Subject: driverless pallet vehicle for our conveyor projects

We build roller conveyor systems for warehouses, and customers want the last gaps between conveyor lines closed without fork trucks. Please design a driverless vehicle that carries one pallet on its own powered conveyor deck. We expect to build 40 a year.

It carries 1,000 kg on a EUR pallet (1,200 x 800 x 144 mm), up to 1,200 mm high in all. The lanes run past our conveyor ends, so pallets cross the vehicle's side, 1,200 mm length first. Conveyor tops are at 750 and 1,100 mm and run at 14 m/min. Their guides centre a pallet within 5 mm; the vehicle must stop within 10 mm. A pallet that overruns must be caught, at either height.

Buildings are dry, with level concrete and joints up to 4 mm high. Floors are rented, so nothing may be cut into them. Goods beside the lanes stand up to 2.3 m high and change daily. Gates are 1,400 mm wide and 3,000 mm high; parking bays are 3,000 mm long. We load it by crane, so it may weigh 1,400 kg empty.

We need at least 0.9 m/s, a full lift within 12 s, and 20 pallets an hour over an eight-hour shift, with runs of 50 m each way. The lift should last 300,000 laden lifts.

People walk in the lanes. ISO 3691-4 applies, with crushing gaps to ISO 13854 (100 mm for a hand, 120 mm for an arm). If it touches someone at full speed, it must stop before its rigid body reaches them.

We are a steel fabrication shop. Our mill reaches 762 x 406 mm; larger work goes to a portal mill that we pay for by the set-up. Each vehicle should cost us no more than €40,000 to build, with at most €10,000 for tooling in total.

---

**What the handover asks for**

The deck must reach 750 and 1,100 mm. The hardest cases are a tonne on an outer roller, and a tonne that overruns at 14 m/min with the deck raised. I take 1,200 kg as the empty mass, so 2,200 kg laden.

**Decisions**

1. **Navigation above the goods.** Floor wire is ruled out. A scanner near the floor would see goods that change daily. A bought laser scanner on a mast sees fixed reflectors instead. Its beam is at about 2,560 mm, above the 2,300 mm goods and above a raised load (1,114 + 1,200 = 2,314 mm). The mast is an A-frame with legs of 70 x 3 mm square tube.

2. **One steered drive wheel and two fixed wheels.** Two driven wheels at mid-length would take room from the batteries and the lift, and would add castors and a second drive. The drive wheel sits at the mast end, 1,190 mm from the fixed axle.
   - Traction: accelerating at 0.4 m/s² takes 880 N, and rolling at 1.5% takes 320 N. That is 1.2 kN x 0.125 m = 150 Nm; the hub drive is rated 194 Nm.
   - Steering on the spot, with a pallet against the guide blocks: 0.5 friction x 13.5 kN x 25 mm = 170 Nm. The 200 W gearmotor and the 100:20 gears give 190 Nm.
   - The wheel then carries 1,380 kg, and about 1,710 kg while it brakes; it is rated 1,900 kg. The motor lies flat under the bridge.

3. **Skids against tipping.** A caught pallet pushes with 5.5 kN at 1.17 m, or 6.4 kNm. About the line from drive wheel to load wheel that is 6.0 kNm, while the weight rights the vehicle with only 2,200 x 9.81 x 0.19 m = 4.1 kNm. Acetal skids at the mast end, 6 mm off the floor, move the tipping line out and raise this to about 10 kNm.

4. **A scissor lift in a well between the batteries.** Four screw columns would need synchronising, and a 350 mm stroke with its nuts and bearings would fill nearly all of the 470 mm between base and platform. Scissor arms 1,060 mm between pins give 400 mm of lift.
   - Force is greatest with the lift down: 12.5 kN x 3.36 = 42 kN. A 50 mm bore at 180 bar gives 35 kN and fails; 63 mm gives 56 kN.
   - At 3.6 l/min the 174 mm stroke takes 9 s.
   - The arms are S355, 90 x 20 mm, and 30 mm apart where they cross. Each pair is welded into a ladder by cross tubes, so that it resists a push from the side.
   - The lower runners pull up on their tracks with about 3 kN each under a centred pallet, and one takes about twice that if the pallet is far off centre. Three M10 screws from below hold each track.

5. **Six driven rollers.** The pallet's runner boards lie across them. The rollers are 88.9 x 3 mm tube at 142.9 mm pitch, chained from one to the next. The gearmotor gives 62 Nm; moving a tonne at 5% resistance takes 490 N x 44 mm = 22 Nm.

6. **Hooks that catch the middle block.** The pallet overhangs the 826 mm deck by 187 mm each side, so stops at its ends would stand in the docking gap. Two hooks rise between rollers and reach into the fork openings instead. Their buffers stand 240 mm apart round the 145 mm block. Buffer and deck give 9 + 4 mm, so ½ x 5.5 kN x 13 mm = 36 J, against 31 J for a tonne at 15 m/min. Worm gearmotors swing the hooks and lock them.

7. **Deep sprung bumpers.** The 20 Nm brake gives 20 x 30 / 0.125 = 4.8 kN at the tyre. With rolling resistance the laden vehicle stops from 1 m/s in 220 mm, or 320 mm with 0.1 s of response. Foam keeps about a third of its depth when crushed, so 490 mm of it would leave hardly any margin. A 3 mm polycarbonate band, sprung into a bow and held by cords, stands 490 mm ahead in the middle. A hit slackens the cords and opens their switches.

8. **A frame under the platform's rim.** It hangs 30 mm below the skirts. A foot beneath lifts it, and its switches open within 3 mm and shut the lowering valve. Two hinged props hold the lift up for service.

9. **Lead-acid batteries, for cost.** A pallet takes about 60 kJ, so 160 take 2.7 kWh; electronics at 0.2 kW add 1.6 kWh. Eight 6 V, 220 Ah blocks store 10.6 kWh. Lithium would be lighter, but the mass limit does not ask for it and the price speaks against it.

**How each family is made**

- Chassis, platform and arms: laser-cut plate and sawn tube, welded. At 40 a year castings would spend the tooling money on patterns.
- Covers, console and chain guard: laser-cut sheet, bent, fixed with screws.
- Scissor pins: turned 42CrMo4, hardened and ground. Their holes are reamed in line after welding.
- Slewing ring seat and stop housings: finished on the portal mill after welding, because chassis and platform exceed our mill. Nothing else on these weldments goes there.
- Deck beams: sawn aluminium extrusions. The drive beam's roof and apron also enclose the chains.
- Guide blocks: milled acetal. Skids: turned acetal.
- Bought: wheel drive, slewing ring, gearmotors, cylinder, power pack, scanner, load wheels, batteries, controllers, sensors.

**Leads that cross moving joints**

- Drive leads rise through the slewing ring and lie in one loose turn under the console.
- Deck cables follow the scissor arms and cross the centre and upper pivots on or close to their axes, where they twist and are hardly pulled.
- The well's harness runs in lidded trunking, so the batteries lift out freely.
- Stop buttons, bumpers and trip frame each have their own two-channel loop.

**Order of assembly and service**

1. Weld, ream, portal-mill and paint the weldments.
2. Fit skids and load wheels; lift the drive in from below and bolt it from above.
3. Fit controllers, electronics drawer, batteries and console.
4. Build the scissors on their base and lower the lift into the well.
5. Build the deck aside and pin it to the scissors through the holes in its skirts.
6. Erect the mast and level the scanner.
7. Fit covers, side edges and bumpers; calibrate and test the safety loops.

For service the batteries lift out once the deck stands raised on its props and the side covers and straps are off. The drawer slides out through the end hatch.

**Check against the brief**

- Payload 1,000 kg: lift and drives are calculated above. A whole tonne on one outer roller, through the pallet's three runners, bends its tube with 1.92 kNm / 16.8 cm³ = 114 MPa, against 235 for S235. The M12 screws that hold the roller's shaft by friction, with about 5 kN at each end, must still be worked out; load test to come.
- Conveyors at 750 and 1,100 mm: met, 714 to 1,114 mm.
- 14 m/min: met at the rollers' rated speed.
- Speed 0.9 m/s: met, 1.0 m/s. Lift within 12 s: met by calculation, 9 s.
- Goods up to 2.3 m and uncut floors: met, the laser beam passes at about 2,560 mm.
- Gates and bays: met, about 1,211 mm wide, 2,670 mm high and 2,700 mm long. A pallet that has slid against a stop reaches about 650 mm from the middle, within the gate's 700 mm.
- Empty mass 1,400 kg: estimated 1,200 kg; to be weighed. Four M16 hoisting points are rated 500 kg each at 45°. Two are plugged and need eyes before craning, and a lengthwise spreader is needed. Each of its ends carries one pair of slings, which share their load: 2 x 500 = 1,000 kg, against about half of 1,400 kg, or 700 kg.
- Stopping within 10 mm: to be tested. The hooks accept 20 mm off centre, against 10 + 5 mm.
- Catching an overrun: calculated; to be tested at full lift.
- Floor joints of 4 mm: to be tested laden. There are 6 mm under the skids on a flat floor, less what the tyres give and the vehicle tilts.
- 20 pallets an hour: 105 s of travel, 18 s of lifting, about 12 s of lowering and 11 s of transfer leave about 34 s of the 180 s for docking; to be tested.
- Eight-hour shift: estimated 4.3 of 10.6 kWh; to be tested.
- 300,000 laden lifts: missed by calculation. The rod lugs' welds see an estimated 155 MPa; 2 million x (90/155)³ gives about 390,000. A break would drop the deck, so EN 1993-1-9 asks for a factor of 1.35 on stress, which leaves about 160,000. Larger lugs and welds must bring the stress down to 125 MPa, and the lift is then to be tested. The model below still lacks this and the change to the bows; both must be in it before release.
- Stopping before the body touches: missed in the outermost 30 mm of each corner, where the bow curves back to its mount. The bows must reach further forward, within the 150 mm that the bays leave at each end; how far has to be worked out and tested, and full speed may have to fall to 0.9 m/s, which costs about 11 s a pallet. A pallet that has slid against a stop also stands about 45 mm outside bumpers and side edges, where nothing senses a person; the rollers must centre it before the vehicle drives off, and the control program has to ensure that.
- Crushing gaps: met at the mast, whose legs and crossbar are passed at 120 mm. The trip hangers on the end skirts sit 210 mm from the middle. Their screw heads then pass 53 mm beside a leg and 111 mm in front of it, which leaves √(53² + 111²) = 123 mm. At 257 mm from the middle they would pass at 111 mm, enough for a hand but short of the arm's 120 mm. The photocells' cables lie close to the deck's beam and pass at 122 mm; 14 mm further out they would pass at 108 mm. Under the lowered deck the gaps are not kept: the trip frame comes within 47 mm of the chassis, at the pan below the chain guard, and 21 mm of the console. There it must stop the deck within its 30 mm of rise; 3 + 7 = 10 mm is expected, and has to be tested laden.
- ISO 3691-4: to be assessed on the first vehicle.
- €40,000 a vehicle and €10,000 tooling: not costed. Parts, labour, portal set-ups and the dies for the deck beams must be priced before release. Lead-acid batteries, laser-cut weldments, bought drives and few portal set-ups help to keep both limits.

Another weak spot: the hooks suit only pallets with a middle block and fork openings.

design.py (build123d, millimetres) builds the pieces and their assembly, and ends with product, the parts list, where each made piece names the folder of its shop programs. Its other words: bodies: what moves as one, the first standing still; joins: how the copies of a body hold; joints: a tree, each at 0 in the pose drawn; stops: copies that meet at the end of a range; loops: pins that close a linkage; couples: gears, screws, belts and cables; rolls: how it runs on the floor; cables: drawn only; order: each copy with the way it comes from, and how far; show: about six seconds of the product at work; along: threaded on before the wire is fixed; carries: the load of its use; yearly: how many are made in a year; spec: the ratings, loads, sizes and flows of such a product; drives: what moves each axis; tools: tool points with their payload. Part 1 of 5:

FILE: design.py
"""Laser-guided pallet vehicle: tricycle chassis, hydraulic scissor lift, sideways roller deck, A-frame mast.

X runs across the vehicle, Y along it toward the mast, Z up from the floor.
"""
import math
from functools import cache

from build123d import *


def both(v):
    return (-v, v)


def grid(us, vs):
    return [(u, v) for u in us for v in vs]


def circle(d, count, start=0):
    return [(d / 2 * cos(start + k * 360 / count), d / 2 * sin(start + k * 360 / count)) for k in range(count)]


def sin(degrees):
    return math.sin(math.radians(degrees))


def cos(degrees):
    return math.cos(math.radians(degrees))


SIDES = (-1, 1)
PITCH = {3: 0.5, 4: 0.7, 5: 0.8, 6: 1, 8: 1.25, 10: 1.5, 12: 1.75, 16: 2}  # ISO 261 coarse
CLEAR = {3: 3.4, 4: 4.5, 5: 5.5, 6: 6.6, 8: 9, 10: 11, 12: 13.5}  # ISO 273 medium
edge_break = 0.3  # on cut outlines that a hand meets; sheet too large for the tumbler is dressed so at the bench before it is coated

# ---- Chassis
plate_t, top_t, sill_t = 10, 15, 6
half_l, half_w = 830, 570  # between the end plates; over the sills
end_y = half_l + plate_t
belly_z, top_z = 60, 365
floor_z = belly_z + plate_t
well_x, well_y = 370, -600
web_x = well_x + plate_t
skin_t = 2
frame_z = top_z - skin_t
skin_x, skirt_z = half_w + skin_t, 88
sill_x, sill_z, sill_top = half_w - sill_t, 40, 120
rib_y = 545.5  # four batteries, a squeezed pad and a stop
shoulder_x, hood_x = 525, 490  # where the 45 degree slopes of side cover and corner hood begin
cover_l, hood_l = 1112, 272
hood_y = half_l - 1 - hood_l / 2
hood_screw_y, hood_screw_z = 95, 105
cover_screw_x, cover_screw_z = 485, 250
rim_x, rim_w, rim_t = 384, 15, 2
pull_y, pull_l, pull_w, pull_deep = 400, 62, 28, 14
bridge_t, bridge_y, tongue_r = 20, 495, 232
bridge_z = top_z - bridge_t
post_w, post_wall, post_x, post_ys, post_top = 50, 5, 328, (-665, 530), 490
hoist_y, plug_x, eye_x, hoist_d = 805, 295, 270, 16  # four points for DIN 580 eyes, two of them plugged, each good for 500 kg at 45 degrees; a lengthwise spreader keeps the slings in the rings' plane
hatch_w, hatch_z = 712, (222, 348)
panel_t, panel_x, panel_z = 3, 550, 215
panel_screws = grid(both(390), [322])
lamp_l, lamp_h, lamp_t, lamp_x, lamp_z, lamp_screw = 92, 50, 12, 490, 332, 36
lamp_lead_x = 478
duct_z, duct_ys, duct = 298, (-680, 612), (100, 88)  # cable windows: length and height
link_at, link_window = (-480, 328), (100, 44)
rib_at, rib_window = (432, 320), (84, 64)
bulkhead_at, bulkhead_window = grid(both(170), [292]), (240, 88)
trim_t, trim_lip = 1.5, 2
# A skid under each side of the mast end catches a tilt of 0.7 degrees: laden, the vehicle then rights itself with 10 kNm, against 6.5 from a load stop's blow at full lift
skids, skid_d, skid_gap, skid_edge, skid_bore, skid_seat = grid(both(520), [574]), 80, 6, 8, 22, 18
skid_h = belly_z - skid_gap

# ---- Side edges and bumpers
edge_l, edge_z, edge_top, edge_out = 1600, 26, 86, 35  # the wheel axles draw out over the rails
rail_w, rail_h, rail_t = 20, 60, 3
rail_screws = grid((-780, -390, 0, 390, 780), [52])
edge_leads, edge_lead_hole = grid(both(745), [77]), 8
band_t, band_h, band_z, band_r, band_y = 3, 250, 175, 300, 1330
band_spring = 90  # degrees: the bows are cut flat and sprung in cold, so that the band pulls forward on its four cords with about 40 N
mount_t, mount_x, mount_l, bow_y = 4, 600, 55, end_y + 12
mount_screws = grid([561], (-105, -50, 50, 105))
mount_rivets = grid([end_y + 40], (-100, 0, 100))
lap_x, rivet_hole = 220, 4.1
lap_rivets = [(240, -100), (240, 0), (240, 100), (282, -50), (282, 50)]
bar_l, bar_h, bar_t, bar_z, bar_rivet = 355, 45, 3, 88, 160
cord_d, cord_z, cord_xs, cord_lap_x = 3, 190, (490, 300), 205
cord_switch_screws, cord_switch_z = (433, 485), 120
eyelet_d, eyelet_t, tensioner_y, tensioner_l, cord_tail = 8, 3, 1195, 30, 55

# ---- Mast and laser
tube_w, tube_wall, tube_r = 70, 3, 6
mast_x, mast_y, knee_z, mast_top, lean = 315, 745, 1600, 2500, 13.5  # the rising platform passes the legs at 120, ISO 13854
foot_t, foot_in, foot_out, foot_l, foot_notch = 12, 45, 52, 150, (-11, 41)  # its inner rear corner is cut away round the lifting eye
foot_screws = [(-25, -56), (34, -56), (5, 56), (34, 56)]
leg_z = top_z + foot_t
crossbar_z, crossbar_deep = 973, 50  # flush with the legs' backs, so that the junction box passes it at 120 too
upper_l = (mast_top - knee_z) / cos(lean)
apex_x = mast_x - upper_l * sin(lean)
top_bar_h = 50
top_bar_z = mast_top - top_bar_h / 2
top_bar_l = 2 * (apex_x + top_bar_h / 2 * sin(lean) / cos(lean) - tube_w / 2 / cos(lean))
cap_l, cap_w = 280, 90
level_l, level_w, level_t, level_z = 206, 130, 8, mast_top + 27
level_screws = grid(both(91), both(21))
scanner_l, scanner_w, scanner_base, scanner_gap, scanner_h = 150, 120, 12, 25, 98
scanner_screws = grid(both(55), both(50))
scanner_z = level_z + level_t
mast_lead_x = 116

# ---- Wheels and the steered drive
axle_y, axle_d, axle_l, wheel_d, wheel_w, wheel_x = -670, 25, 180, 200, 80, 450
axle_z = wheel_d / 2
cheek_x = 2 * wheel_x - web_x
keeper_t, keeper_deep, keeper_w = 6, 4, 30
keeper_z = axle_z + axle_d / 2 - keeper_deep + keeper_w / 2
keeper_screws = both(22)
axle_x = well_x - 5  # its inner end
keeper_slot = (cheek_x + plate_t - axle_x - 0.1, cheek_x + plate_t + keeper_t - axle_x + 0.1)
spacer_edge, axle_spacer = 0.4, (axle_d + 0.2, 33)
axle_hole, axle_spacer_l = axle_d + 0.4, wheel_x - wheel_w / 2 - web_x - 0.4
wheel_bearing, bearing_grip = (25, 52, 15), 0.02  # 6205; the mean grip of an N7 seat, as the outer rings turn
steer_y, swing_r, drive_d, drive_w = 520, 285, 250, 100  # the wheel carries 1,380 kg under a pallet against the guide blocks, and 1,710 while it brakes
drive_z = drive_d / 2
module, ring_teeth, pinion_teeth, backlash = 3, 100, 20, 0.2
pinion_x = -module * (ring_teeth + pinion_teeth) / 2
seat_d, seat_deep, race_d, ring_bore = 280, 2, 220, 140
table_t, table_z, pinion_z, pinion_h = 15, 282, 305, 30
table_top = table_z + table_t
ring_h = 40
outer_screws, inner_screws = circle(252, 8, 22.5), circle(178, 8, 22.5)
throat_d, table_d, steer_pilot, steer_shaft = 130, 444, 50, 20
guard_r, guard_t, guard_z, guard_angle = 218, 8, table_top + 4, 359.5
steer_screws = circle(70, 4, 45)
peg_d, peg_l, peg_r, peg_angle = 20, 40, 192, 100  # the pegs meet at 94 degrees of steering
wheel_screws = circle(90, 6)
spigot_d, spigot_h, dowel_d, dowel_l, dowel_r, dowel_deep = ring_bore - 0.05, table_t + 6, 10, 24, 89, 10  # the gear case's spigot centres turntable and inner race
dowel_slot_l, dowel_slot_w = 13, dowel_d + 0.05  # radial, so that the dowel only clocks the turntable
hub_bearing, hub_bearing_zs, hub_seal, hub_face, wheel_disc = (60, 95, 23), (-14, 21), 8, -38, 12  # 32012 taper rollers back to back, astride the tyre's mid-plane
traction_gear = 30

# ---- Scissor lift
base_top = floor_z + plate_t
base_x, base_ys = 364, (-594, 480)
base_screws = grid(both(271), (-340, -110, 70)) + grid((*both(190), *both(338)), [-550])
track_h, track_w, track_wall, track_l, track_y = 80, 40, 8, 350, 289
anchor_x, anchor_vs = 338, (-140, 0, 140)  # the lower runners lift their tracks with 3 kN each, so screws from below tie them to the floor
platform_x, platform_ys, platform_z, platform_t, platform_h = 405, (-800, 590), 555, 5, 65
under_z = platform_z - platform_t
runner_d, runner_w, runner_edge = 62, 30, 0.8  # 2 mm smaller than the track
flange_d, flange_t, flange_play = 74, 5, 1  # a runner's flange bears on its track's edges and takes the side load
lug_back = track_wall + runner_d / 2
pivot_y, low_z, high_z = -550, base_top + lug_back, under_z - lug_back
arm_l, arm_w, arm_t, arm_r, arm_taper = 1060, 90, 20, 35, 110
lift = 400
closed = math.degrees(math.asin((high_z - low_z) / arm_l))
opened = math.degrees(math.asin((high_z - low_z + lift) / arm_l))
roller_y = pivot_y + arm_l * cos(closed)
side_play, arm_gap, lug_t, lug_r = 0.5, 30, 15, 32  # 30 between crossing arms, EN 1570-1
inner_x = 236
outer_x = inner_x + arm_t + arm_gap
pin_d, bush_d, bush_grip = 22, 25, 0.04  # ISO 3547 bush 22 x 25 x 20
boss_d, boss_l, pivot_boss_l = 44, arm_gap - side_play, 40
hub_l = arm_t + pivot_boss_l  # each fixed pivot has a bush at both ends of its hub: 5.5 kN from the side presses their edges with 45 MPa at most
stub_grip, pivot_grip = [width + 2 * (lug_t + side_play) for width in (arm_t, hub_l)]
centre_grip, runner_grip = 2 * arm_t + arm_gap, arm_t + arm_gap + runner_w + side_play
stiffener_x, stiffener_t = outer_x + flange_t + flange_play + track_w, 12
low_track_x = stiffener_x + arm_t + side_play
pin_way = 32  # lets reamer and pin through skirt and stiffener to the upper pivot
cross_w, cross_wall, cross_r = 80, 6, 12
thrust_wall = 8  # the inner arms' cross tubes, one of which takes the cylinder's thrust: hot-finished section, EN 10210
ram_s, thrust_s, top_s, tie_s = 720, 800, 965, 330  # along the arms
brace_w, brace_wall, brace_r, brace_ss, low_tie_s, vent_d = 60, 5, 10, (70, 380), 810, 5  # they make each pair of arms a stiff ladder
heel_y, heel_z, eye_w, ram_pin_d = -130, 130, 30, 25
ram_bush_d, ram_head_d, ram_screw_r = 28, 54, 20.5  # ISO 3547 bush 25 x 28 x 30; a screw through its head keeps each pin from turning in its lugs
ram_grip = eye_w + 2 * (lug_t + side_play)
sleeper_y, sleeper_w, sleeper_h, sleeper_l = -225, 100, 60, 720
pack_y, pack_w, block_half, pack_screws = -370, 140, 45, grid(both(25), both(58))  # it lifts out between brace and tie tube
gauge_at = (-85, -105)  # its wire stands 30 or more from all that the lift moves
lead_d, lead_x, clip_t, clip_ear, clip_ss, clip_n = 9, 210, 1.2, 14, (180, 445), 24  # the deck's cables on the arms, which pass over the braces
clip_z, clip_ys = lead_d / 2 + clip_t, (-380, 10, 340)
prop_x, prop_w, prop_h, prop_wall, prop_l, prop_tail, prop_lean, prop_lug_t, prop_lug_r = 332, 30, 40, 3, 700, 80, 4, 10, 25
prop_y = sleeper_y - sleeper_w / 2 - prop_h / 2 * cos(prop_lean) - prop_tail * sin(prop_lean)  # past upright, its tail meets the sleeper
prop_z, prop_notch = base_top + track_h + prop_h / 2, (prop_h + 6, 10)

# ---- Trip frame. It hangs 30 below skirts, stiffeners and the posts' tops, and rises that far inside the skirts; its switches open in the first 3, and the deck stops in 7 more.
skirt_edge = platform_z - platform_h
trip_w, trip_wall, trip_r, trip_z, trip_play, corner_leg = 20, 1.5, 2.5, 460, 2, 35
trip_rise = skirt_edge - trip_z
trip_y, trip_mid = sum(platform_ys) / 2, trip_z + trip_w / 2
trip_x, trip_v = platform_x - platform_t - trip_play - trip_w, platform_ys[1] - trip_y - platform_t - trip_play - trip_w  # from its middle to the bars' inner faces
hanger_l, hanger_x, hanger_v, hanger_z, hanger_rivet, shoulder_d = 45, 210, 345, 505, 12, 6  # the end hangers' screw heads pass beside the mast's legs, 123 from them
switch_v, switch_l, switch_w, switch_h, switch_z, switch_screw, switch_gap = 610, 40, 26, 18, 501, 12, 1
flag_l, flag_w, flag_rivet = 30, 30, 8
pan_x, pan_z, pan_rim, pan_y, pan_rivet = 88, 412, 445, -684, 60
loop_d, loop_clip_x, loop_clip_z = 5, 135, 519
glide_x, glide_l, glide_h, glide_t, glide_hole = 137, 24, 14, 1.5, 6


def ram_eye(angle):
    """Y and Z of the cylinder's rod eye with the arms at that angle."""
    return pivot_y + ram_s * cos(angle), low_z + ram_s * sin(angle)


ram_l = math.dist((heel_y, heel_z), ram_eye(closed))
ram_stroke = math.dist((heel_y, heel_z), ram_eye(opened)) - ram_l
ram_spare, ram_travel = 5, 180  # the lowered platform rests on its posts, not on the piston
ram_angle = math.degrees(math.atan2(ram_eye(closed)[1] - heel_z, ram_eye(closed)[0] - heel_y))

# ---- Roller deck. A EUR pallet rides with its runners across the rollers, and overhangs both sides. Station guides and docking put it within 20 of the deck's centre line.
# Each load stop is a hook that rises between two rollers and between the pallet's runners, and reaches over the middle runner's board into a fork opening.
chain_p, chain_roller, teeth, tooth_w, tip_d = 15.875, 10.16, 16, 9, 88  # ISO 606 10B-1
pitch_r = chain_p / 2 / sin(180 / teeth)
roller_pitch = 9 * chain_p
roller_xs = [(k - 2.5) * roller_pitch for k in range(6)]
roller_d, roller_wall, roller_z, shaft_d = 88.9, 3, 670, 20
roller_bearing = (20, 47, 14)  # 6204
shaft_spacer, shaft_float = (shaft_d - 0.04, 27), 0.5  # pressed on flush with the ends of the h6 shaft, the spacers keep it in its roller
beam_l, beam_t, beam_z, idler_top, drive_top, guard_w = 826, 30, 575, 705, 735, 90
drive_y, idler_y = -770, 570  # outer faces; the chain guard leaves 1,220 clear
shaft_l, shaft_gap = idler_y - drive_y - 2 * beam_t, 6
hub_y = drive_y + beam_t + shaft_gap
lanes, neck_d, hub_lip, hub_spigot, drive_hub_l, idler_hub_l = (10, 34), 62, 4, roller_d - 2 * roller_wall - 0.3, 66, 20
drive_lip = 52
roller_l = shaft_l - 2 * shaft_gap - drive_lip - 2 * hub_lip
slot_w, slot_deep, groove_zs, beam_sole = 20, 22, (604, 640), 13
strip_t, strip_barb, barb_at = 1.2, 0.5, (6, 8)
roof_t, apron_t = 5, 3  # the drive beam's roof and apron shut the chains in
block_x, block_l, block_w, block_screw, toe_y = 335, 90, 45, 30, -25
gearmotor_z = roller_z - math.sqrt((11.5 * chain_p) ** 2 - (roller_pitch / 2) ** 2)  # a loop of 48 links
motor_plate_y, motor_plate_w, motor_plate_z, motor_shaft, motor_pilot = -700, 166, 450, 25, 50
wing_h, gusset_x, gusset_l = 36, 62, 200  # the motor plate spans from stiffener to stiffener, and bears the chain's 2.9 kN at 60 MPa
gearmotor_screws, chain_takeup = circle(84, 4, 45), 8
guard_screw = 50
deck_y = (drive_y + guard_w + idler_y - beam_t) / 2
fence_y, fence_top, fence_screws = drive_y + guard_w, drive_top - roof_t - 0.5, (-2 * roller_pitch, 0, 2 * roller_pitch)
fence_gap = 2.5  # round each roller, ISO 13857
stop_t, stop_boss, stop_swing, stop_offset = 25, 27, 85, 95  # a hook's axle lies that far beside the deck's centre line
hook_reach, hook_h, hook_neck, hook_r = 65, 186, 125, 6  # raised, its buffer stands 30 from the centre line and 56 above the rollers
stop_d, stop_collar, stop_spigot, stop_tail, stop_flat, stop_tail_l = 40, 48, 25, 14, 5.5, 45
stop_w, stop_worm, stop_screws = 50, 26, grid(both(20), [32])
stop_x, stop_plate_t, stop_plate_top, stop_rib_t = 255, 6, 42, 10
stop_bore, stop_housing_d, stop_housing_l, stop_bush_l = 44, 60, 70, 20  # ISO 3547 bushes 40 x 44 x 20
stop_z, stop_rib_y = platform_z + stop_housing_d / 2, stop_offset - (stop_housing_d + stop_rib_t) / 2
buffer_x, buffer_d, buffer_h = 120, 50, 20  # a tonne at 15 m/min squeezes it by 9, sways the deck by 4 and pushes with 5.5 kN at most
stop_shoulder = stop_x - buffer_x - buffer_h - stop_t
cell_w, cell_l, cell_h, cell_thread, bracket_t, bracket_r, bracket_screws = 45, 26, 58, 13, 5, 8, (20, 40)
corner_cell_x, corner_cell_top, middle_cell_x, middle_cell_top = 409, 778, 76, 820
cell_screws = (12, 44)  # below the top
guide_x, guide_l, guide_h, guide_screw, guide_bore, guide_seat = 127, 76, 45, 24, 10, 25
box_l, box_h, box_t, box_z, box_screws = 150, 100, 40, 650, grid(both(85), [692])

# ---- Batteries and electrics
battery_l, battery_w, battery_h = 261, 180, 247  # BCI group GC2
pad_w, pad_t, pad_fitted = 25, 5, 3.5
battery_x = web_x + pad_fitted + battery_w / 2
battery_ys = [(k - 1.5) * battery_l for k in range(4)]
battery_top = floor_z + battery_h
pole_x, pole_y, pole_d, pole_h = 65, 95, 18, 18
strap_x, strap_w, strap_l, pillar_t = 500, 25, 1088, 20
stud_y, strap_z, pad_l = rib_y - pillar_t / 2, battery_top + pad_fitted, 1030
ledge_z, ledge_w, drawer_t, drawer_w, drawer_ys = 224, 95, 5, 700, (-826, -620)
drawer_z = ledge_z + plate_t + drawer_t
rack_y, rack_w, rack_h, rack_rows, ear, rack_ear_t, socket_l = -700, 100, 55, (14, 40), 12, 4, 10
rack = {  # x, length, and from left to right the sockets of its lower and upper row with their diameters; all face the hatch
    "Vehicle computer": (-260, 150, dict(deck=12, board=12, relay=12, node=18, supply=12), dict(traction=12, aerial=12, pendant=12, height=12, laser=16)),
    "Converter": (-122, 70, dict(computer=12, relay=12), dict(board=12, feed=16)),
    "Safety relay": (8, 135, dict(supply=12, computer=12, left_bumpers=8, left_stops=8, right_stops=8, right_bumpers=8, board=12),
                     dict(console=12, brake=12, left_trip=12, valve=12, right_trip=12, contactors=12)),
    "Deck driver": (288, 90, dict(computer=12, motor=18), dict(supply=18))}
board_x, board_l, board_w, board_t, board_r, standoff_h = 158, 130, 80, 1.6, 3, 10
board_screws = grid((-60, 0, 60), both(35))
terminals, terminal_y, terminal_pitch = dict(supply=-50, computer=-30, valve=-10, horn=10, left_lamps=30, right_lamps=50), -25, 3.5
big_box, small_box = (680, 135, 170, 110, 65), (745, 290, 90, 70, 40)  # y, z, length, width, height on the webs
power_row, signal_row = (-60, 38, 20), (-64, 32, 51)  # on a big box: first socket, pitch, height above the web
shoe_at, shoe_screw, shoe_x = (500, 690), 62, 28
boot_d, boot_h, fuse_l, fuse_h, fuse_lead = 30, 22, 60, 28, 28
trunk_ys, trunk_z, trunk_w, trunk_h, trunk_t, trunk_screws = (-420, 480), 285, 75, 20, 1.5, (-380, -180, 200, 440)
trunk_slot = 10  # the slots in its back take up the screws' spacing and the growth of the PVC

# ---- Console between the mast's legs. It carries the hand controls and covers the drive's leads
console_x, console_ys, pillar_l, pillars = 190, (390, 785), 70, grid(both(172), (425, 768))
console_z = top_z + pillar_l + skin_t
lead_holes, lead_hole = grid(both(130), [745]), 60
control_hole, control_deep = 22.5, 40  # IEC 60947-5-1, 22 mm
controls = {"Key switch": [(-60, 750)], "Push button": grid((-20, 20, 60), [750]), "Pendant socket": [(-45, 700)], "Horn": [(25, 700)]}  # the buttons: reset, bumper override, brake release
isolator_w, isolator_deep, isolator_knob, isolator_screws, isolator_stud = 60, 32, 38, circle(64, 2, 45), 12


# ---- Modelling helpers
X, Y, Z = Vector(1, 0, 0), Vector(0, 1, 0), Vector(0, 0, 1)
ACROSS = Plane((0, 0, 0), x_dir=X, z_dir=-Y)  # sketch in X and Z
ON_BASE, HANGING = (Align.CENTER, Align.CENTER, Align.MIN), (Align.CENTER, Align.CENTER, Align.MAX)


def facing(point, normal):
    """A place whose Z points out of a face, with Y up if the face is upright."""
    level = Z.cross(normal)
    return Location(Plane(point, x_dir=level if level.length else X, z_dir=normal))


def holes(points, d):
    """Round holes in the open sketch."""
    with Locations(*points):
        Circle(d / 2, mode=Mode.SUBTRACT)


def windows(points, length, width, r=10):
    with Locations(*points):
        RectangleRounded(length, width, r, mode=Mode.SUBTRACT)


def trim(window, t):
    """A rubber trim in a window of a plate t thick, which lies about Z = 0: flange, neck and barb. A round window has one size."""
    with BuildPart() as part:
        for grow, start, depth, mode in ((trim_lip, t / 2, trim_t, Mode.ADD), (0, -t / 2, t, Mode.ADD), (0.6, -t / 2 - trim_t, trim_t, Mode.ADD), (-trim_t, -t, 2 * t, Mode.SUBTRACT)):
            with BuildSketch(Plane.XY.offset(start)):
                if len(window) == 1:
                    Circle(window[0] / 2 + grow)
                else:
                    RectangleRounded(window[0] + 2 * grow, window[1] + 2 * grow, 10 + grow)
            extrude(amount=depth, mode=mode)
    return part.part


def drilled(places, d, depth):
    with Locations(*places):
        Cylinder(d / 2, depth, align=HANGING, mode=Mode.SUBTRACT)


def tapped(places, d, depth):
    """Blind threads, with the core hole three pitches deeper and the drill's point."""
    core, deep = d - PITCH[d], depth + 3 * PITCH[d]
    drilled(places, d, depth)
    drilled(places, core, deep)
    with Locations(*[place * Pos(0, 0, -deep) for place in places]):
        Cone(0, core / 2, 0.3 * core, align=HANGING, mode=Mode.SUBTRACT)


def block(xs, ys, zs, mode=Mode.ADD):
    with Locations(Pos(*[sum(v) / 2 for v in (xs, ys, zs)])):
        Box(*[abs(b - a) for a, b in (xs, ys, zs)], mode=mode)


def barrel(d, start, end, at=(0, 0), mode=Mode.ADD):
    """A cylinder along Z."""
    with Locations((*at, min(start, end))):
        Cylinder(d / 2, abs(end - start), align=ON_BASE, mode=mode)


def spun(*outline):
    """Revolves an outline of (diameter, z) about Z, in the open part."""
    with BuildSketch(Plane.XZ) as section:
        Polygon(*[(d / 2, z) for d, z in outline], align=None)
    revolve(section.sketch, Axis.Z)


def bent(outside, t, r):
    """Section of bent sheet: its outer mould line, which turns clockwise, its thickness and its inside radius."""
    points = [Vector(p) for p in outside]
    inward = [(b - a).normalized().cross(Z) for a, b in zip(points, points[1:])]
    inside = [p + (m + n) * (t / (1 + m.dot(n))) for p, m, n in zip(points, inward[:1] + inward, inward + inward[-1:])]
    with BuildSketch() as section:
        Polygon(*points[::-1], *inside, align=None)
        for corners, radius in ((points, r + t), (inside, r)):
            fillet([section.vertices().sort_by_distance(corner)[0] for corner in corners[1:-1]], radius)
    return section.sketch


def tray(x, ys, top, low, t):
    """Sheet folded down on four sides, in the open part; its ends close the corners."""
    near, far = ys
    bend = 2 * t + 1
    section = lambda a, b: bent([(a, low), (a, top), (b, top), (b, low)], t, t)
    extrude(ACROSS.offset(-(near + far) / 2) * section(-x, x), amount=(far - near) / 2 - bend, both=True)
    extrude(Plane.YZ * section(near, far), amount=x - bend, both=True)
    for y in (near, far - t):
        block(both(x), (y, y + t), (low, top - bend - t))


def break_edges(part, t, size, rims=()):
    """Chamfers the cut outline of a sheet t thick on both sides, and these rims of holes, in the open part; a size of 0 leaves it as cut."""
    normals = {}
    for face in part.faces():
        for edge in face.outer_wire().edges():
            normals.setdefault(edge, []).append(face.normal_at(edge @ 0.5))
    square = [edge for edge, pair in normals.items() if len(pair) == 2 and pair[0].dot(pair[1]) < 0.5]
    if size:
        chamfer([*(edge for edge in square if abs(edge.length - t) > 0.01), *rims], size)


def box_tube(w, h, wall, r, length, mitres=(0, 0)):
    """Hollow section along Z from 0, w along X; a mitre moves its end by tan(angle) * x."""
    with BuildPart() as tube:
        with BuildSketch(Plane.XY.offset(-w)):
            RectangleRounded(w, h, r)
            RectangleRounded(w - 2 * wall, h - 2 * wall, r - wall, mode=Mode.SUBTRACT)
        extrude(amount=length + 2 * w)
        for z, angle, keep in zip((0, length), mitres, (Keep.TOP, Keep.BOTTOM)):
            split(bisect_by=Plane((0, 0, z), z_dir=(-sin(angle), 0, cos(angle))), keep=keep)
    return tube.part


def sleeve(bore, d, length, edge=spacer_edge):
    with BuildPart() as part:
        spun((bore, edge), (bore + 2 * edge, 0), (d - 2 * edge, 0), (d, edge), (d, length - edge), (d - 2 * edge, length), (bore + 2 * edge, length), (bore, length - edge))
    return part.part


def polar(r, angle):
    return Vector(r * cos(angle), r * sin(angle))


def gear_outline(count, phase=0, thin=backlash):
    """Involute teeth, 20 degrees, with a tooth at the angle phase."""
    pitch = module * count / 2
    base, root, tip = pitch * cos(20), pitch - 1.25 * module, pitch + module
    involute = lambda r: math.sqrt((r / base) ** 2 - 1) - math.acos(base / r)
    half = lambda r: math.degrees((math.pi * module - 2 * thin) / (4 * pitch) + involute(pitch) - involute(r))
    low = max(base, root + 0.38 * module)
    radii = [low + (tip - low) * k / 4 for k in range(5)]
    foot = half(low) + math.degrees(0.3 * module / root)
    with BuildSketch() as tooth:
        with BuildLine():
            for way in SIDES:
                Spline(*[polar(r, way * half(r)) for r in radii])
                TangentArc(polar(low, way * half(low)), polar(root, way * foot), tangent=polar(-1, way * half(low)))
            Line(polar(tip, -half(tip)), polar(tip, half(tip)))
            Line(polar(root, -foot), polar(root, foot))
        make_face()
    with BuildSketch() as outline:
        Circle(root)
        with PolarLocations(0, count, phase):
            add(tooth.sketch)
    return outline.sketch


def sprocket_outline(phase=0):
    """Sixteen teeth for 10B chain, with a roller seat at the angle phase."""
    step, seat = 360 / teeth, chain_roller / 2 + 0.07
    with BuildSketch() as tooth:
        for k, mode in ((0, Mode.ADD), (1, Mode.INTERSECT)):
            with Locations(polar(pitch_r, phase + k * step)):
                Circle(chain_p - seat, mode=mode)
        Circle(tip_d / 2, mode=Mode.INTERSECT)
    with BuildSketch() as outline:
        RegularPolygon(pitch_r, teeth, rotation=phase)
        holes(circle(2 * pitch_r, teeth, phase), 2 * seat)
        with PolarLocations(0, teeth):
            add(tooth.sketch)
    return outline.sketch


def key_size(d):
    """DIN 6885: width, height, depth in the shaft, depth in the hub."""
    return {20: (6, 6, 3.5, 2.8), 25: (8, 7, 4, 3.3)}[d]


def keyed_bore(d, length):
    width, _, _, hub = key_size(d)
    barrel(d, 0, length, mode=Mode.SUBTRACT)
    block((0, d / 2 + hub), both(width / 2), (0, length), Mode.SUBTRACT)


def keyed_shaft(d, shoulder, seat):
    """A gearmotor's output along Z: journal below 0, shoulder, seat with its keyway, M8 in the end."""
    width, _, deep, _ = key_size(d)
    end = shoulder + seat - 0.5
    with BuildPart() as shaft:
        spun((0, -30), (d + 19.9, -30), (d + 19.9, -20), (d + 7.9, -20), (d + 7.9, shoulder), (d - 0.02, shoulder), (d - 0.02, end - 0.5), (d - 1, end), (0, end))
        block((d / 2 - deep, d), both(width / 2), (shoulder + 2, end - 2), Mode.SUBTRACT)
        drilled([Pos(0, 0, end)], 8, 19)
    return shaft.part


def shaft_room(d):
    barrel(d + 8, -20, 30, mode=Mode.SUBTRACT)
    barrel(d + 20, -30.1, -19.9, mode=Mode.SUBTRACT)


def key(d, seat):
    width, height, deep, _ = key_size(d)
    with BuildPart() as part:
        block((d / 2 - deep, d / 2 - deep + height), both(width / 2), (2, seat - 2.5))
    return part.part


def socket(place, d=16, length=socket_l):
    """A keyed round connector that stands on a face."""
    with Locations(place):
        Cylinder(d / 2, length, align=ON_BASE)
        with Locations((d / 2, 0, 0)):
            Box(3, 3, length, align=ON_BASE)


# ---- Chassis weldment
anchors = grid(both(anchor_x), [track_y + v for v in anchor_vs])


@cache
def make_floor(edge=edge_break):
    with BuildPart() as part:
        with BuildSketch():
            Rectangle(2 * sill_x, 2 * half_l)
            holes([(0, steer_y)], 2 * swing_r)
            windows(grid(both(wheel_x), [axle_y]), wheel_w + 20, wheel_d + 16)
            windows([shoe_at], 2 * shoe_x + 34, 40)
            holes(base_screws + skids, 10)
            holes(anchors, CLEAR[10])
            holes([(shoe_at[0], shoe_at[1] + y) for y in both(shoe_screw)], 6)
        extrude(amount=plate_t)
        wheel_openings = [wire for face in part.faces() for wire in face.inner_wires() if wire.length > 2 * wheel_d]
        break_edges(part, plate_t, edge, [rim for wire in wheel_openings for rim in wire.edges()])
    return part.part


def box_screws_on_web(box):
    y, z, length, _, _ = box
    return [(y + way * (length + ear) / 2, z) for way in SIDES]


@cache
def make_web():
    with BuildPart() as part:
        with BuildSketch(Plane.YZ):
            with Locations((0, (floor_z + frame_z) / 2)):
                Rectangle(2 * half_l, frame_z - floor_z)
            windows(grid(duct_ys, [duct_z]), *duct)
            windows([link_at], *link_window)
            holes([(axle_y, axle_z)], axle_hole)
            holes(box_screws_on_web(big_box) + box_screws_on_web(small_box) + grid(trunk_screws, [trunk_z]), 5)
        extrude(amount=plate_t / 2, both=True)
        tapped([Pos(0, y + v, frame_z) for y, v in grid(both(hood_y), both(hood_screw_y))], 5, 11)
    return part.part


def mirrored(points):
    return [(way * u, v) for way in SIDES for u, v in points]


lamp_screws = mirrored([(lamp_x + u, lamp_z) for u in both(lamp_screw)])


@cache
def make_end_plate(edge=edge_break):
    with BuildPart() as part:
        with BuildSketch(ACROSS):
            half = [(skin_x, belly_z), (skin_x, band_z + band_h / 2), (panel_x, top_z)]
            Polygon(*half, *[(-x, z) for x, z in half[::-1]], align=None)
            windows([(0, sum(hatch_z) / 2)], hatch_w, hatch_z[1] - hatch_z[0], 5)
            holes(panel_screws + mirrored([(x, band_z + z) for x, z in mount_screws]), 6)
            holes(lamp_screws, 4)
            holes(mirrored([(lamp_lead_x, lamp_z)]), 14)
            holes(mirrored(grid(cord_xs, [cord_z])), eyelet_d)
            holes(mirrored(grid(cord_switch_screws, [cord_switch_z])), CLEAR[6])
        extrude(amount=plate_t)
        break_edges(part, plate_t, edge)
    return part.part


@cache
def make_top_plate(edge=edge_break):
    with BuildPart() as part:
        with BuildSketch():
            with Locations((0, (well_y - half_l) / 2)):
                Rectangle(2 * well_x, half_l + well_y)
            holes(grid(both(plug_x), [-hoist_y]), hoist_d)
        extrude(amount=top_t)
        break_edges(part, top_t, edge)
    return part.part


@cache
def make_bulkhead():
    with BuildPart() as part:
        with BuildSketch(ACROSS):
            with Locations((0, (floor_z + top_z - top_t) / 2)):
                Rectangle(2 * well_x, top_z - top_t - floor_z)
            windows(bulkhead_at, *bulkhead_window)
        extrude(amount=plate_t)
    return part.part


bridge_threads = mirrored([(mast_x + x, mast_y - steer_y + y) for x, y in foot_screws])


@cache
def make_bridge(edge=edge_break):
    """Carries the mast, and the slewing ring in a seat underneath, which is milled once the chassis is welded. The origin is on the steering axis."""
    with BuildPart() as part:
        with BuildSketch():
            with Locations((0, (bridge_y + half_l) / 2 - steer_y)):
                Rectangle(2 * well_x, half_l - bridge_y)
            Circle(tongue_r)
            holes([(0, 0)], throat_d)
            holes([(x, y - steer_y) for x, y in lead_holes], lead_hole)
            holes(grid(both(mast_x), [mast_y - steer_y]), 40)
            holes(outer_screws, CLEAR[10])
            holes(bridge_threads, 12)
            holes(grid(both(eye_x), [hoist_y - steer_y]), hoist_d)
        extrude(amount=bridge_t)
        break_edges(part, bridge_t, edge)
        tapped([Pos(x, y - steer_y, bridge_t) for x, y in pillars], 5, 12)
        barrel(seat_d, 0, seat_deep, mode=Mode.SUBTRACT)
    return part.part


@cache
def make_bay_rib():
    """Ends a battery bay and carries the side cover."""
    with BuildPart() as part:
        with BuildSketch(ACROSS):
            knee = shoulder_x - skin_t
            Polygon((web_x, floor_z), (sill_x, floor_z), (sill_x, sill_top), (half_w, sill_top), (half_w, frame_z - half_w + knee), (knee, frame_z), (web_x, frame_z), align=None)
            windows([rib_at], *rib_window)
        extrude(amount=plate_t / 2, both=True)
        tapped([Pos(cover_screw_x, 0, frame_z), facing((half_w, 0, cover_screw_z), X)], 5, 11)
    return part.part


@cache
def make_sill(edge=edge_break):
    with BuildPart() as part:
        with BuildSketch(Plane.YZ):
            with Locations((0, (sill_z + sill_top) / 2)):
                Rectangle(2 * half_l, sill_top - sill_z)
            windows(grid(both(axle_y), [sill_top]), 100, 2 * (sill_top - axle_z + axle_d / 2 + 4))
            holes([(y + v, hood_screw_z) for y, v in grid(both(hood_y), both(hood_screw_y))] + rail_screws, 5)
            holes(edge_leads, edge_lead_hole)
        extrude(amount=sill_t / 2, both=True)
        break_edges(part, sill_t, edge)
    return part.part


@cache
def make_wheel_cheek():
    with BuildPart() as part:
        with BuildSketch(Plane.YZ):
            Polygon((-105, floor_z), (105, floor_z), (105, 110), (45, 160), (-45, 160), (-105, 110), align=None)
            holes([(0, axle_z)], axle_hole)
            holes(grid(keeper_screws, [keeper_z]), 8)
        extrude(amount=plate_t / 2, both=True)
    return part.part


@cache
def make_ledge():
    with BuildPart() as part:
        with BuildSketch():
            with Locations((well_x - ledge_w / 2, sum(drawer_ys) / 2)):
                Rectangle(ledge_w, drawer_ys[1] - drawer_ys[0])
            holes([(plug_x, -hoist_y)], 5)
        extrude(amount=plate_t / 2, both=True)
    return part.part


@cache
def make_post():
    return box_tube(post_w, post_w, post_wall, 2 * post_wall, post_top - top_z)


@cache
def make_skid():
    """Hangs from Z = 0, clear of the floor."""
    with BuildPart() as part:
        spun((CLEAR[10], 0), (skid_d, 0), (skid_d, skid_edge - skid_h), (skid_d - 2 * skid_edge, -skid_h), (skid_bore, -skid_h), (skid_bore, -skid_seat), (CLEAR[10], -skid_seat))
    return part.part


@cache
def make_duct_trim():
    return trim(duct, plate_t)


@cache
def make_link_trim():
    return trim(link_window, plate_t)


@cache
def make_rib_trim():
    return trim(rib_window, plate_t)


@cache
def make_bulkhead_trim():
    return trim(bulkhead_window, plate_t)


@cache
def make_lead_grommet():
    return trim([lead_hole], bridge_t)


@cache
def make_sill_grommet():
    return trim([edge_lead_hole], sill_t)


@cache
def make_throat_grommet():
    """Covers the slewing ring's bore, round the drive's leads."""
    t = bridge_t - seat_deep
    with BuildPart() as part:
        add(trim([throat_d], t))
        spun((80, t / 2), (throat_d, t / 2), (throat_d, t / 2 + trim_t), (80, t / 2 + trim_t))
    return part.part


# ---- Covers
def shoulder(knee):
    return bent([(well_x + 0.5, top_z), (knee, top_z), (skin_x, top_z - skin_x + knee), (skin_x, skirt_z)], skin_t, skin_t)


def on_slope(knee, y):
    """The middle of a cover's 45 degree slope."""
    return facing(((knee + skin_x) / 2, y, top_z - (skin_x - knee) / 2), X + Z)


cover_fixings = [place for y in both(rib_y + plate_t / 2) for place in (Pos(cover_screw_x, y, top_z), facing((skin_x, y, cover_screw_z), X))]
hood_fixings = [place for y in both(hood_screw_y) for place in (Pos(well_x + plate_t / 2, y, top_z), facing((skin_x, y, hood_screw_z), X))]


@cache
def make_side_cover(edge=edge_break):
    with BuildPart() as part:
        extrude(ACROSS * shoulder(shoulder_x), amount=cover_l / 2, both=True)
        drilled(cover_fixings, CLEAR[5], skin_t)
        with BuildSketch(*[Plane(on_slope(shoulder_x, y)) for y in both(pull_y)]):
            RectangleRounded(pull_l + 0.2, pull_w + 0.2, 3)
        extrude(amount=-skin_t, mode=Mode.SUBTRACT)
        break_edges(part, skin_t, edge)
    return part.part


@cache
def make_rim_strip():
    """Guards the side cover's edge along the well."""
    with BuildPart() as part:
        Box(rim_w, cover_l, rim_t, align=ON_BASE)
    return part.part


@cache
def make_corner_hood(edge=edge_break):
    with BuildPart() as part:
        extrude(ACROSS * shoulder(hood_x), amount=hood_l / 2, both=True)
        drilled(hood_fixings, CLEAR[5], skin_t)
        drilled([on_slope(hood_x, 0)], control_hole, skin_t)
        break_edges(part, skin_t, edge)
    return part.part


@cache
def make_end_panel(edge=edge_break):
    with BuildPart() as part:
        with BuildSketch(ACROSS):
            with Locations((0, (panel_z + top_z) / 2)):
                RectangleRounded(2 * panel_x, top_z - panel_z, 4)
            holes(panel_screws, CLEAR[6])
            holes(lamp_screws, CLEAR[4])
            holes(mirrored([(lamp_lead_x, lamp_z)]), 14)
        extrude(amount=panel_t)
        break_edges(part, panel_t, edge)
    return part.part


@cache
def make_cover_pull():
    with BuildPart() as part:
        with BuildSketch():
            RectangleRounded(pull_l + 10, pull_w + 10, 5)
        extrude(amount=1.5)
        with BuildSketch():
            RectangleRounded(pull_l, pull_w, 3)
        extrude(amount=-pull_deep)
        block(both(15), both(pull_w / 2 + 0.6), (-skin_t - 2, -skin_t - 0.05))
        block(both(pull_l / 2 - 1.5), both(pull_w / 2 - 1.5), (1.5 - pull_deep, 2), Mode.SUBTRACT)
    return part.part


@cache
def make_lamp():
    with BuildPart() as part:
        with BuildSketch():
            RectangleRounded(lamp_l, lamp_h, 5)
        extrude(amount=lamp_t)
        fillet(part.edges().group_by(Axis.Z)[-1], 3)
        drilled([Pos(x, 0, lamp_t) for x in both(lamp_screw)], CLEAR[4], lamp_t)
        barrel(12, -8, 0, (lamp_lead_x - lamp_x, 0))
    return part.part


@cache
def make_stop_button():
    with BuildPart() as part:
        spun((0, -46), (19, -46), (19, -20), (22, -20), (22, 0), (30, 0), (30, 9), (18, 9), (18, 16), (40, 19), (40, 26), (32, 30), (0, 32))
    return part.part


@cache
def make_stop_collar():
    return sleeve(22.4, 60, 1.5, 0.2)


@cache
def make_button_nut():
    with BuildPart() as part:
        with BuildSketch():
            RegularPolygon(13.5, 6, major_radius=False)
            holes([(0, 0)], 22)
        extrude(amount=6)
    return part.part


@cache
def make_hoist_plug():
    with BuildPart() as part:
        spun((0, -top_t), (hoist_d, -top_t), (hoist_d, 0), (54, 0), (54, 5), (46, 9), (0, 9))
        with BuildSketch(Plane.XY.offset(9)):
            RegularPolygon(4, 6, major_radius=False)
        extrude(amount=-6, mode=Mode.SUBTRACT)
    return part.part


eye_r, eye_wire, eye_z, eye_shank = 24.5, 14, 31, 27  # DIN 580 M16


@cache
def make_lifting_eye():
    with BuildPart() as part:
        spun((0, -eye_shank), (hoist_d, -eye_shank), (hoist_d, 0), (35, 0), (35, 5), (19, 13), (0, 13))
        with Locations(facing((0, 0, eye_z + 0.5), -Y)):
            Torus(eye_r, eye_wire / 2)
    return part.part


@cache
def make_eye_chain():
    count, wire, inside = 15, 5, 14
    step = 2 * (eye_x - eye_r + eye_wire / 2) / count
    with BuildPart() as link:
        with BuildSketch():
            SlotOverall(step + 2 * wire, inside + 2 * wire)
            SlotOverall(step - 0.2, inside, mode=Mode.SUBTRACT)
        extrude(amount=wire / 2, both=True)
        chamfer(link.edges().filter_by(Axis.Z, reverse=True), 1.2)
    with BuildPart() as part:
        with Locations(*[Pos((k - count // 2) * (step + 0.1), 0, 0) * Rot(90 * (k % 2), 0, 0) for k in range(count)]):
            add(link.part)
    return part.part


# ---- Side edges and bumpers
@cache
def make_edge_rail():
    with BuildPart() as part:
        with BuildSketch(ACROSS):
            Polygon((0, 0), (rail_w, 0), (rail_w, rail_t), (rail_t, rail_t), (rail_t, rail_h), (0, rail_h), align=None)
        extrude(amount=edge_l / 2, both=True)
        drilled([facing((rail_t, y, edge_top - z), X) for y, z in rail_screws], CLEAR[5], rail_t)
        drilled([facing((rail_t, y, edge_top - z), X) for y, z in edge_leads], edge_lead_hole + 2, rail_t)
    return part.part


@cache
def make_safety_edge():
    low, high = edge_z, edge_top - rail_t
    with BuildPart() as part:
        with BuildSketch(ACROSS) as section:
            Polygon((rail_t, low), (edge_out, low), (edge_out, high - 16), (rail_w, high), (rail_t, high), align=None)
            fillet(section.vertices().group_by(Axis.X)[-1], 9)
            windows([(rail_t, rail_screws[0][1])], 9, 14, 1)
        extrude(amount=edge_l / 2, both=True)
        block((rail_t + 8, edge_out - 5), both(edge_l / 2 - 10), (low + 6, high - 20), Mode.SUBTRACT)
    return part.part


@cache
def make_bumper_mount():
    """The origin is on the end plate's face, at the band's mid height."""
    with BuildPart() as part:
        extrude(bent([(panel_x + 1, 0), (mount_x, 0), (mount_x, -mount_l)], mount_t, mount_t), amount=band_h / 2, both=True)
        drilled([facing((x, 0, z), Y) for x, z in mount_screws], CLEAR[6], mount_t)
        drilled([facing((mount_x, end_y - y, z), X) for y, z in mount_rivets], rivet_hole, mount_t)
    return part.part


@cache
def make_bumper_bow():
    with BuildPart() as part:
        outer_x, outer_y = mount_x + band_t, -band_y - band_t
        extrude(bent([(outer_x, -bow_y), (outer_x, outer_y), (lap_x, outer_y)], band_t, band_r), amount=band_h / 2, both=True)
        drilled([facing((outer_x, -y, z), X) for y, z in mount_rivets] + [facing((x, outer_y, z), -Y) for x, z in lap_rivets], rivet_hole, band_t)
    return part.part


cord_ends = [(-cord_lap_x, cord_z), (0, cord_z), (cord_lap_x, cord_z)]


@cache
def make_bumper_front():
    with BuildPart() as part:
        with BuildSketch(ACROSS):
            RectangleRounded(2 * (mount_x - band_r), band_h, 3)
            holes(mirrored(lap_rivets) + grid(both(bar_rivet), both(bar_z)), rivet_hole)
            holes([(x, z - band_z) for x, z in cord_ends], 7)
        extrude(amount=band_t)
    return part.part


@cache
def make_bumper_bar(edge=edge_break):
    with BuildPart() as part:
        with BuildSketch(ACROSS):
            RectangleRounded(bar_l, bar_h, 2)
            holes(grid(both(bar_rivet), [0]), rivet_hole)
        extrude(amount=bar_t)
        break_edges(part, bar_t, edge)
    return part.part


@cache
def make_cord_stop():
    return sleeve(cord_d, 12, 10, 1)


@cache
def make_cord_eyelet():
    """Its rounded mouth leads the cord out of the end plate."""
    with BuildPart() as part:
        spun((4, -plate_t), (eyelet_d - 0.6, -plate_t), (eyelet_d + 0.04, 1 - plate_t), (eyelet_d + 0.04, 0), (18, 0), (18, eyelet_t), (4, eyelet_t))
        outside, mouth = part.edges().filter_by(GeomType.CIRCLE).group_by(Axis.Z)[-1].sort_by(SortBy.RADIUS, reverse=True)
        fillet([outside, mouth], eyelet_t - 0.5)
    return part.part


@cache
def make_cord_tensioner():
    return sleeve(cord_d, 10, tensioner_l, 1)


@cache
def make_cord_switch():
    """The origin is on the end plate's inner face, between the two screws."""
    span = (cord_switch_screws[1] - cord_switch_screws[0]) / 2
    with BuildPart() as part:
        with BuildSketch(ACROSS):
            with Locations((0, 36)):
                RectangleRounded(84, 96, 6)
        extrude(amount=-35)
        drilled([facing((x, 0, 0), -Y) for x in both(span)], 6, 17)
        for x in both(22):
            socket(Pos(x, 18, 84), 12, 8)
    return part.part


# ---- Mast
@cache
def make_mast_foot():
    with BuildPart() as part:
        with BuildSketch() as outline:
            (x, y), end = foot_notch, foot_l / 2
            Polygon((-foot_in, -end), (foot_out, -end), (foot_out, end), (x, end), (x, y), (-foot_in, y), align=None)
            fillet(outline.vertices(), 6)
            holes(foot_screws, CLEAR[12])
            holes([(0, 0)], 40)
        extrude(amount=foot_t / 2, both=True)
    return part.part


@cache
def make_lower_leg():
    with BuildPart() as part:
        add(box_tube(tube_w, tube_w, tube_wall, tube_r, knee_z - leg_z, (0, lean / 2)))
        drilled([facing((-tube_w / 2, 0, crossbar_z - leg_z), -X)], 8, tube_wall)  # vents the crossbar
    return part.part


@cache
def make_upper_leg():
    with BuildPart() as part:
        add(box_tube(tube_w, tube_w, tube_wall, tube_r, upper_l, (-lean / 2, -lean)))
        drilled([facing((-tube_w / 2, 0, upper_l - 17), -X)], 25, tube_wall)  # passes the aerial's lead
    return part.part


@cache
def make_crossbar():
    return box_tube(crossbar_deep, tube_w, tube_wall, tube_r, 2 * mast_x - tube_w)


@cache
def make_top_bar():
    with BuildPart() as part:
        add(box_tube(top_bar_h, tube_w, tube_wall, tube_r, top_bar_l, (lean, -lean)))
        drilled([facing((-top_bar_h / 2, 0, top_bar_l / 2), -X)], 10, tube_wall)  # M10 x 1 for the aerial
    return part.part


@cache
def make_mast_cap():
    with BuildPart() as part:
        with BuildSketch():
            RectangleRounded(cap_l, cap_w, 8)
            holes(level_screws, 8)
            holes([(mast_lead_x, 0)], 16)
        extrude(amount=plate_t)
    return part.part


@cache
def make_levelling_plate():
    with BuildPart() as part:
        with BuildSketch():
            RectangleRounded(level_l, level_w, 8)
            holes(level_screws, CLEAR[8])
            holes(scanner_screws, CLEAR[5])
        extrude(amount=level_t)
    return part.part


@cache
def make_scanner_base():
    with BuildPart() as part:
        with BuildSketch():
            RectangleRounded(scanner_l, scanner_w, 8)
        extrude(amount=scanner_base)
        drilled([facing((x, y, 0), -Z) for x, y in scanner_screws], 5, 10)
    return part.part


@cache
def make_scanner_housing():
    with BuildPart() as part:
        with BuildSketch(Plane.XY.offset(scanner_gap)):
            RectangleRounded(scanner_l, scanner_w, 12)
        extrude(amount=scanner_h)
        fillet(part.edges().group_by(Axis.Z)[-1], 7)
        barrel(30, 0, scanner_gap)
        socket(facing((scanner_l / 2, 0, scanner_gap + 50), X), 14, 8)
    return part.part


@cache
def make_scanner_head():
    with BuildPart() as part:
        add(sleeve(30.1, scanner_w - 2, scanner_gap - 0.4, 1))
        drilled([facing((0, -scanner_w / 2, scanner_gap / 2), -Y)], 16, 8)
    return part.part

@cache
def make_mast_gland():
    with BuildPart() as part:
        spun((0, -8), (16, -8), (16, 0), (15.2, 0), (15.2, 5.5), (21.2, 5.5), (21.2, 19), (15.2, 25), (0, 25))
        with BuildSketch():
            RegularPolygon(9.5, 6, major_radius=False)
        extrude(amount=3.5)
        barrel(7, -8, 25, mode=Mode.SUBTRACT)
    return part.part


@cache
def make_aerial():
    with BuildPart() as part:
        spun((0, -8), (10, -8), (10, 0), (22, 0), (22, 6), (12, 12), (9, 45), (0, 47))
    return part.part


# ---- Load wheels
@cache
def make_wheel_axle():
    """Along Z from the inner end; the keeper plate lies in the slot."""
    with BuildPart() as part:
        spun((0, 0), (axle_d - 2, 0), (axle_d, 1), (axle_d, axle_l - 1), (axle_d - 2, axle_l), (0, axle_l))
        block(both(axle_d), (axle_d / 2 - keeper_deep, axle_d), keeper_slot, Mode.SUBTRACT)
    return part.part


@cache
def make_axle_spacer():
    return sleeve(*axle_spacer, axle_spacer_l)


@cache
def make_keeper_plate():
    with BuildPart() as part:
        with BuildSketch(Plane.YZ):
            RectangleRounded(72, keeper_w, 3)
            holes(grid(keeper_screws, [0]), CLEAR[8])
        extrude(amount=keeper_t)
    return part.part


def tyre(d, rim, width):
    with BuildPart() as part:
        spun((rim, -width / 2), (d - 10, -width / 2), (d, 5 - width / 2), (d, width / 2 - 5), (d - 10, width / 2), (rim, width / 2))
    return part.part


@cache
def make_load_tyre():
    return tyre(wheel_d, wheel_d - 36, wheel_w)


@cache
def make_load_wheel():
    seat, width = wheel_bearing[1] - bearing_grip, wheel_bearing[2]
    half = [(44, wheel_w / 2 - width), (seat, wheel_w / 2 - width), (seat, wheel_w / 2), (76, wheel_w / 2), (82, 9), (138, 9), (144, wheel_w / 2), (wheel_d - 36, wheel_w / 2)]
    with BuildPart() as part:
        spun(*half, *[(d, -z) for d, z in half[::-1]])
    return part.part


# ---- Steered drive. The drive module's pieces lie along Z, with the wheel's middle at the origin and +Y up.
@cache
def make_outer_race():
    top = bridge_z + seat_deep - pinion_z
    with BuildPart() as part:
        extrude(gear_outline(ring_teeth, 180 / ring_teeth), amount=pinion_h + 2)
        barrel(seat_d - 0.1, 0, top)
        barrel(race_d + 0.1, 0, top, mode=Mode.SUBTRACT)
        barrel(race_d + 12.1, 9.9, 22.1, mode=Mode.SUBTRACT)
        drilled([Pos(x, y, top) for x, y in outer_screws], 10, 22)
    return part.part


@cache
def make_inner_race():
    rib = pinion_z - table_top + 10
    with BuildPart() as part:
        spun((ring_bore, 0), (race_d, 0), (race_d, rib), (race_d + 12, rib), (race_d + 12, rib + 12), (race_d, rib + 12), (race_d, ring_h), (ring_bore, ring_h))
        drilled([Pos(x, y, ring_h) for x, y in inner_screws], CLEAR[10], ring_h)
        drilled([Pos(x, y, ring_h) for x, y in inner_screws], 18, 11)
    return part.part


@cache
def make_turntable():
    with BuildPart() as part:
        with BuildSketch():
            Circle(table_d / 2)
            holes([(0, 0)], ring_bore)
            with Locations((0, dowel_r)):
                SlotOverall(dowel_slot_l, dowel_slot_w, rotation=90, mode=Mode.SUBTRACT)
            holes([(pinion_x, 0)], steer_pilot)
            holes(inner_screws, CLEAR[10])
            holes([(pinion_x + x, y) for x, y in steer_screws], CLEAR[6])
        extrude(amount=table_t)
    return part.part


@cache
def make_dowel():
    with BuildPart() as part:
        barrel(dowel_d, 0, dowel_l)
        chamfer(part.edges().filter_by(GeomType.CIRCLE), 1)
    return part.part


@cache
def make_steering_peg():
    with BuildPart() as part:
        barrel(peg_d, 0, peg_l)
    return part.part


@cache
def make_gear_guard():
    """A hoop under the bridge, round ring and pinion, which also stiffens the ring's seat; the turntable closes it from below."""
    with BuildPart() as part:
        with BuildSketch(Plane.XZ) as section:
            with Locations((guard_r, 0)):
                Rectangle(guard_t, bridge_z - guard_z, align=Align.MIN)
        revolve(section.sketch, -Axis.Z, guard_angle)
    return part.part


@cache
def make_steering_pinion():
    with BuildPart() as part:
        extrude(gear_outline(pinion_teeth), amount=pinion_h)
        keyed_bore(steer_shaft, pinion_h)
    return part.part


@cache
def make_steering_gearmotor():
    with BuildPart() as part:
        spun((0, 4), (steer_pilot - 0.06, 4), (steer_pilot - 0.06, 0), (90, 0), (90, -80), (76, -86), (80, -90), (80, -185), (58, -188), (58, -212), (0, -212))
        shaft_room(steer_shaft)
        drilled([Pos(x, y, 0) for x, y in steer_screws], 6, 14)
        socket(facing((39, 0, -120), X))
    return part.part


@cache
def make_steering_shaft():
    return keyed_shaft(steer_shaft, pinion_z - table_z, pinion_h)


@cache
def make_steering_key():
    return key(steer_shaft, pinion_h)


@cache
def make_shaft_washer():
    return sleeve(8.4, 32, 3, 0.3)


@cache
def make_gear_case():
    top, flange, nose = table_z - drive_z, 20, hub_bearing_zs[0] - hub_seal
    with BuildPart() as part:
        barrel(130, nose, 48)
        barrel(170, 48, 80)
        block(both(70), (0, top - flange), (drive_w / 2 + 3, 80))
        block(both(70), (70, top - flange), (80, 85))
        for x in both(64):
            block((x - 6, x + 6), (70, top - flange), (85, 93))
        with Locations(facing((0, top, 0), Y)):
            Cylinder(race_d / 2, flange, align=HANGING)
            Cylinder(spigot_d / 2, spigot_h, align=ON_BASE)
        chamfer(part.edges().filter_by(GeomType.CIRCLE).sort_by(Axis.Y)[-1], 1)
        drilled([facing((0, top + spigot_h, 0), Y)], throat_d, spigot_h + flange + 1)
        drilled([facing((dowel_r, top, 0), Y)], dowel_d - 0.02, dowel_deep)
        block(both(35), (98, top - flange), (40, 90), Mode.SUBTRACT)
        block(both(26), (98, top - 6), (40, race_d / 2), Mode.SUBTRACT)
        drilled([facing((x, top, z), Y) for x, z in inner_screws], 10, flange)
        barrel(hub_bearing[1], nose, 44, mode=Mode.SUBTRACT)
        barrel(120, 52, 72, mode=Mode.SUBTRACT)
        barrel(70, 44, 52, mode=Mode.SUBTRACT)
        barrel(24, 72, 80, mode=Mode.SUBTRACT)
    return part.part


@cache
def make_hub_bearing():
    return sleeve(*hub_bearing)


@cache
def make_hub_seal():
    return sleeve(*hub_bearing[:2], hub_seal)


@cache
def make_drive_hub():
    """Wheel flange, spindle and planet carrier."""
    with BuildPart() as part:
        pilot, back = hub_face - 6, hub_bearing_zs[0] - hub_seal - 0.2
        spun((0, pilot), (59.9, pilot), (59.9, hub_face), (120, hub_face), (120, back), (59.9, back), (59.9, 52.2), (119, 52.2), (119, 71), (20.2, 71), (20.2, 50), (0, 50))
        drilled([facing((x, y, hub_face), -Z) for x, y in wheel_screws], 10, 15)
    return part.part


@cache
def make_drive_wheel():
    with BuildPart() as part:
        dish, rim = hub_face - wheel_disc, drive_d - 50
        spun((60, dish), (rim, dish), (rim, drive_w / 2), (176, drive_w / 2), (168, -30), (144, hub_face), (60, hub_face))
        drilled([Pos(x, y, hub_face) for x, y in wheel_screws], CLEAR[10], wheel_disc)
    return part.part


@cache
def make_drive_tyre():
    return tyre(drive_d, drive_d - 50, drive_w)


@cache
def make_traction_motor():
    with BuildPart() as part:
        spun((20.1, 80), (136, 80), (136, 90), (150, 94), (150, 218), (140, 225), (20.1, 225), (20.1, 210), (81, 210), (81, 95), (20.1, 95))
        block(both(35), (70, 124), (150, 210))
        socket(facing((0, 108, 150), -Z), 22)
    return part.part
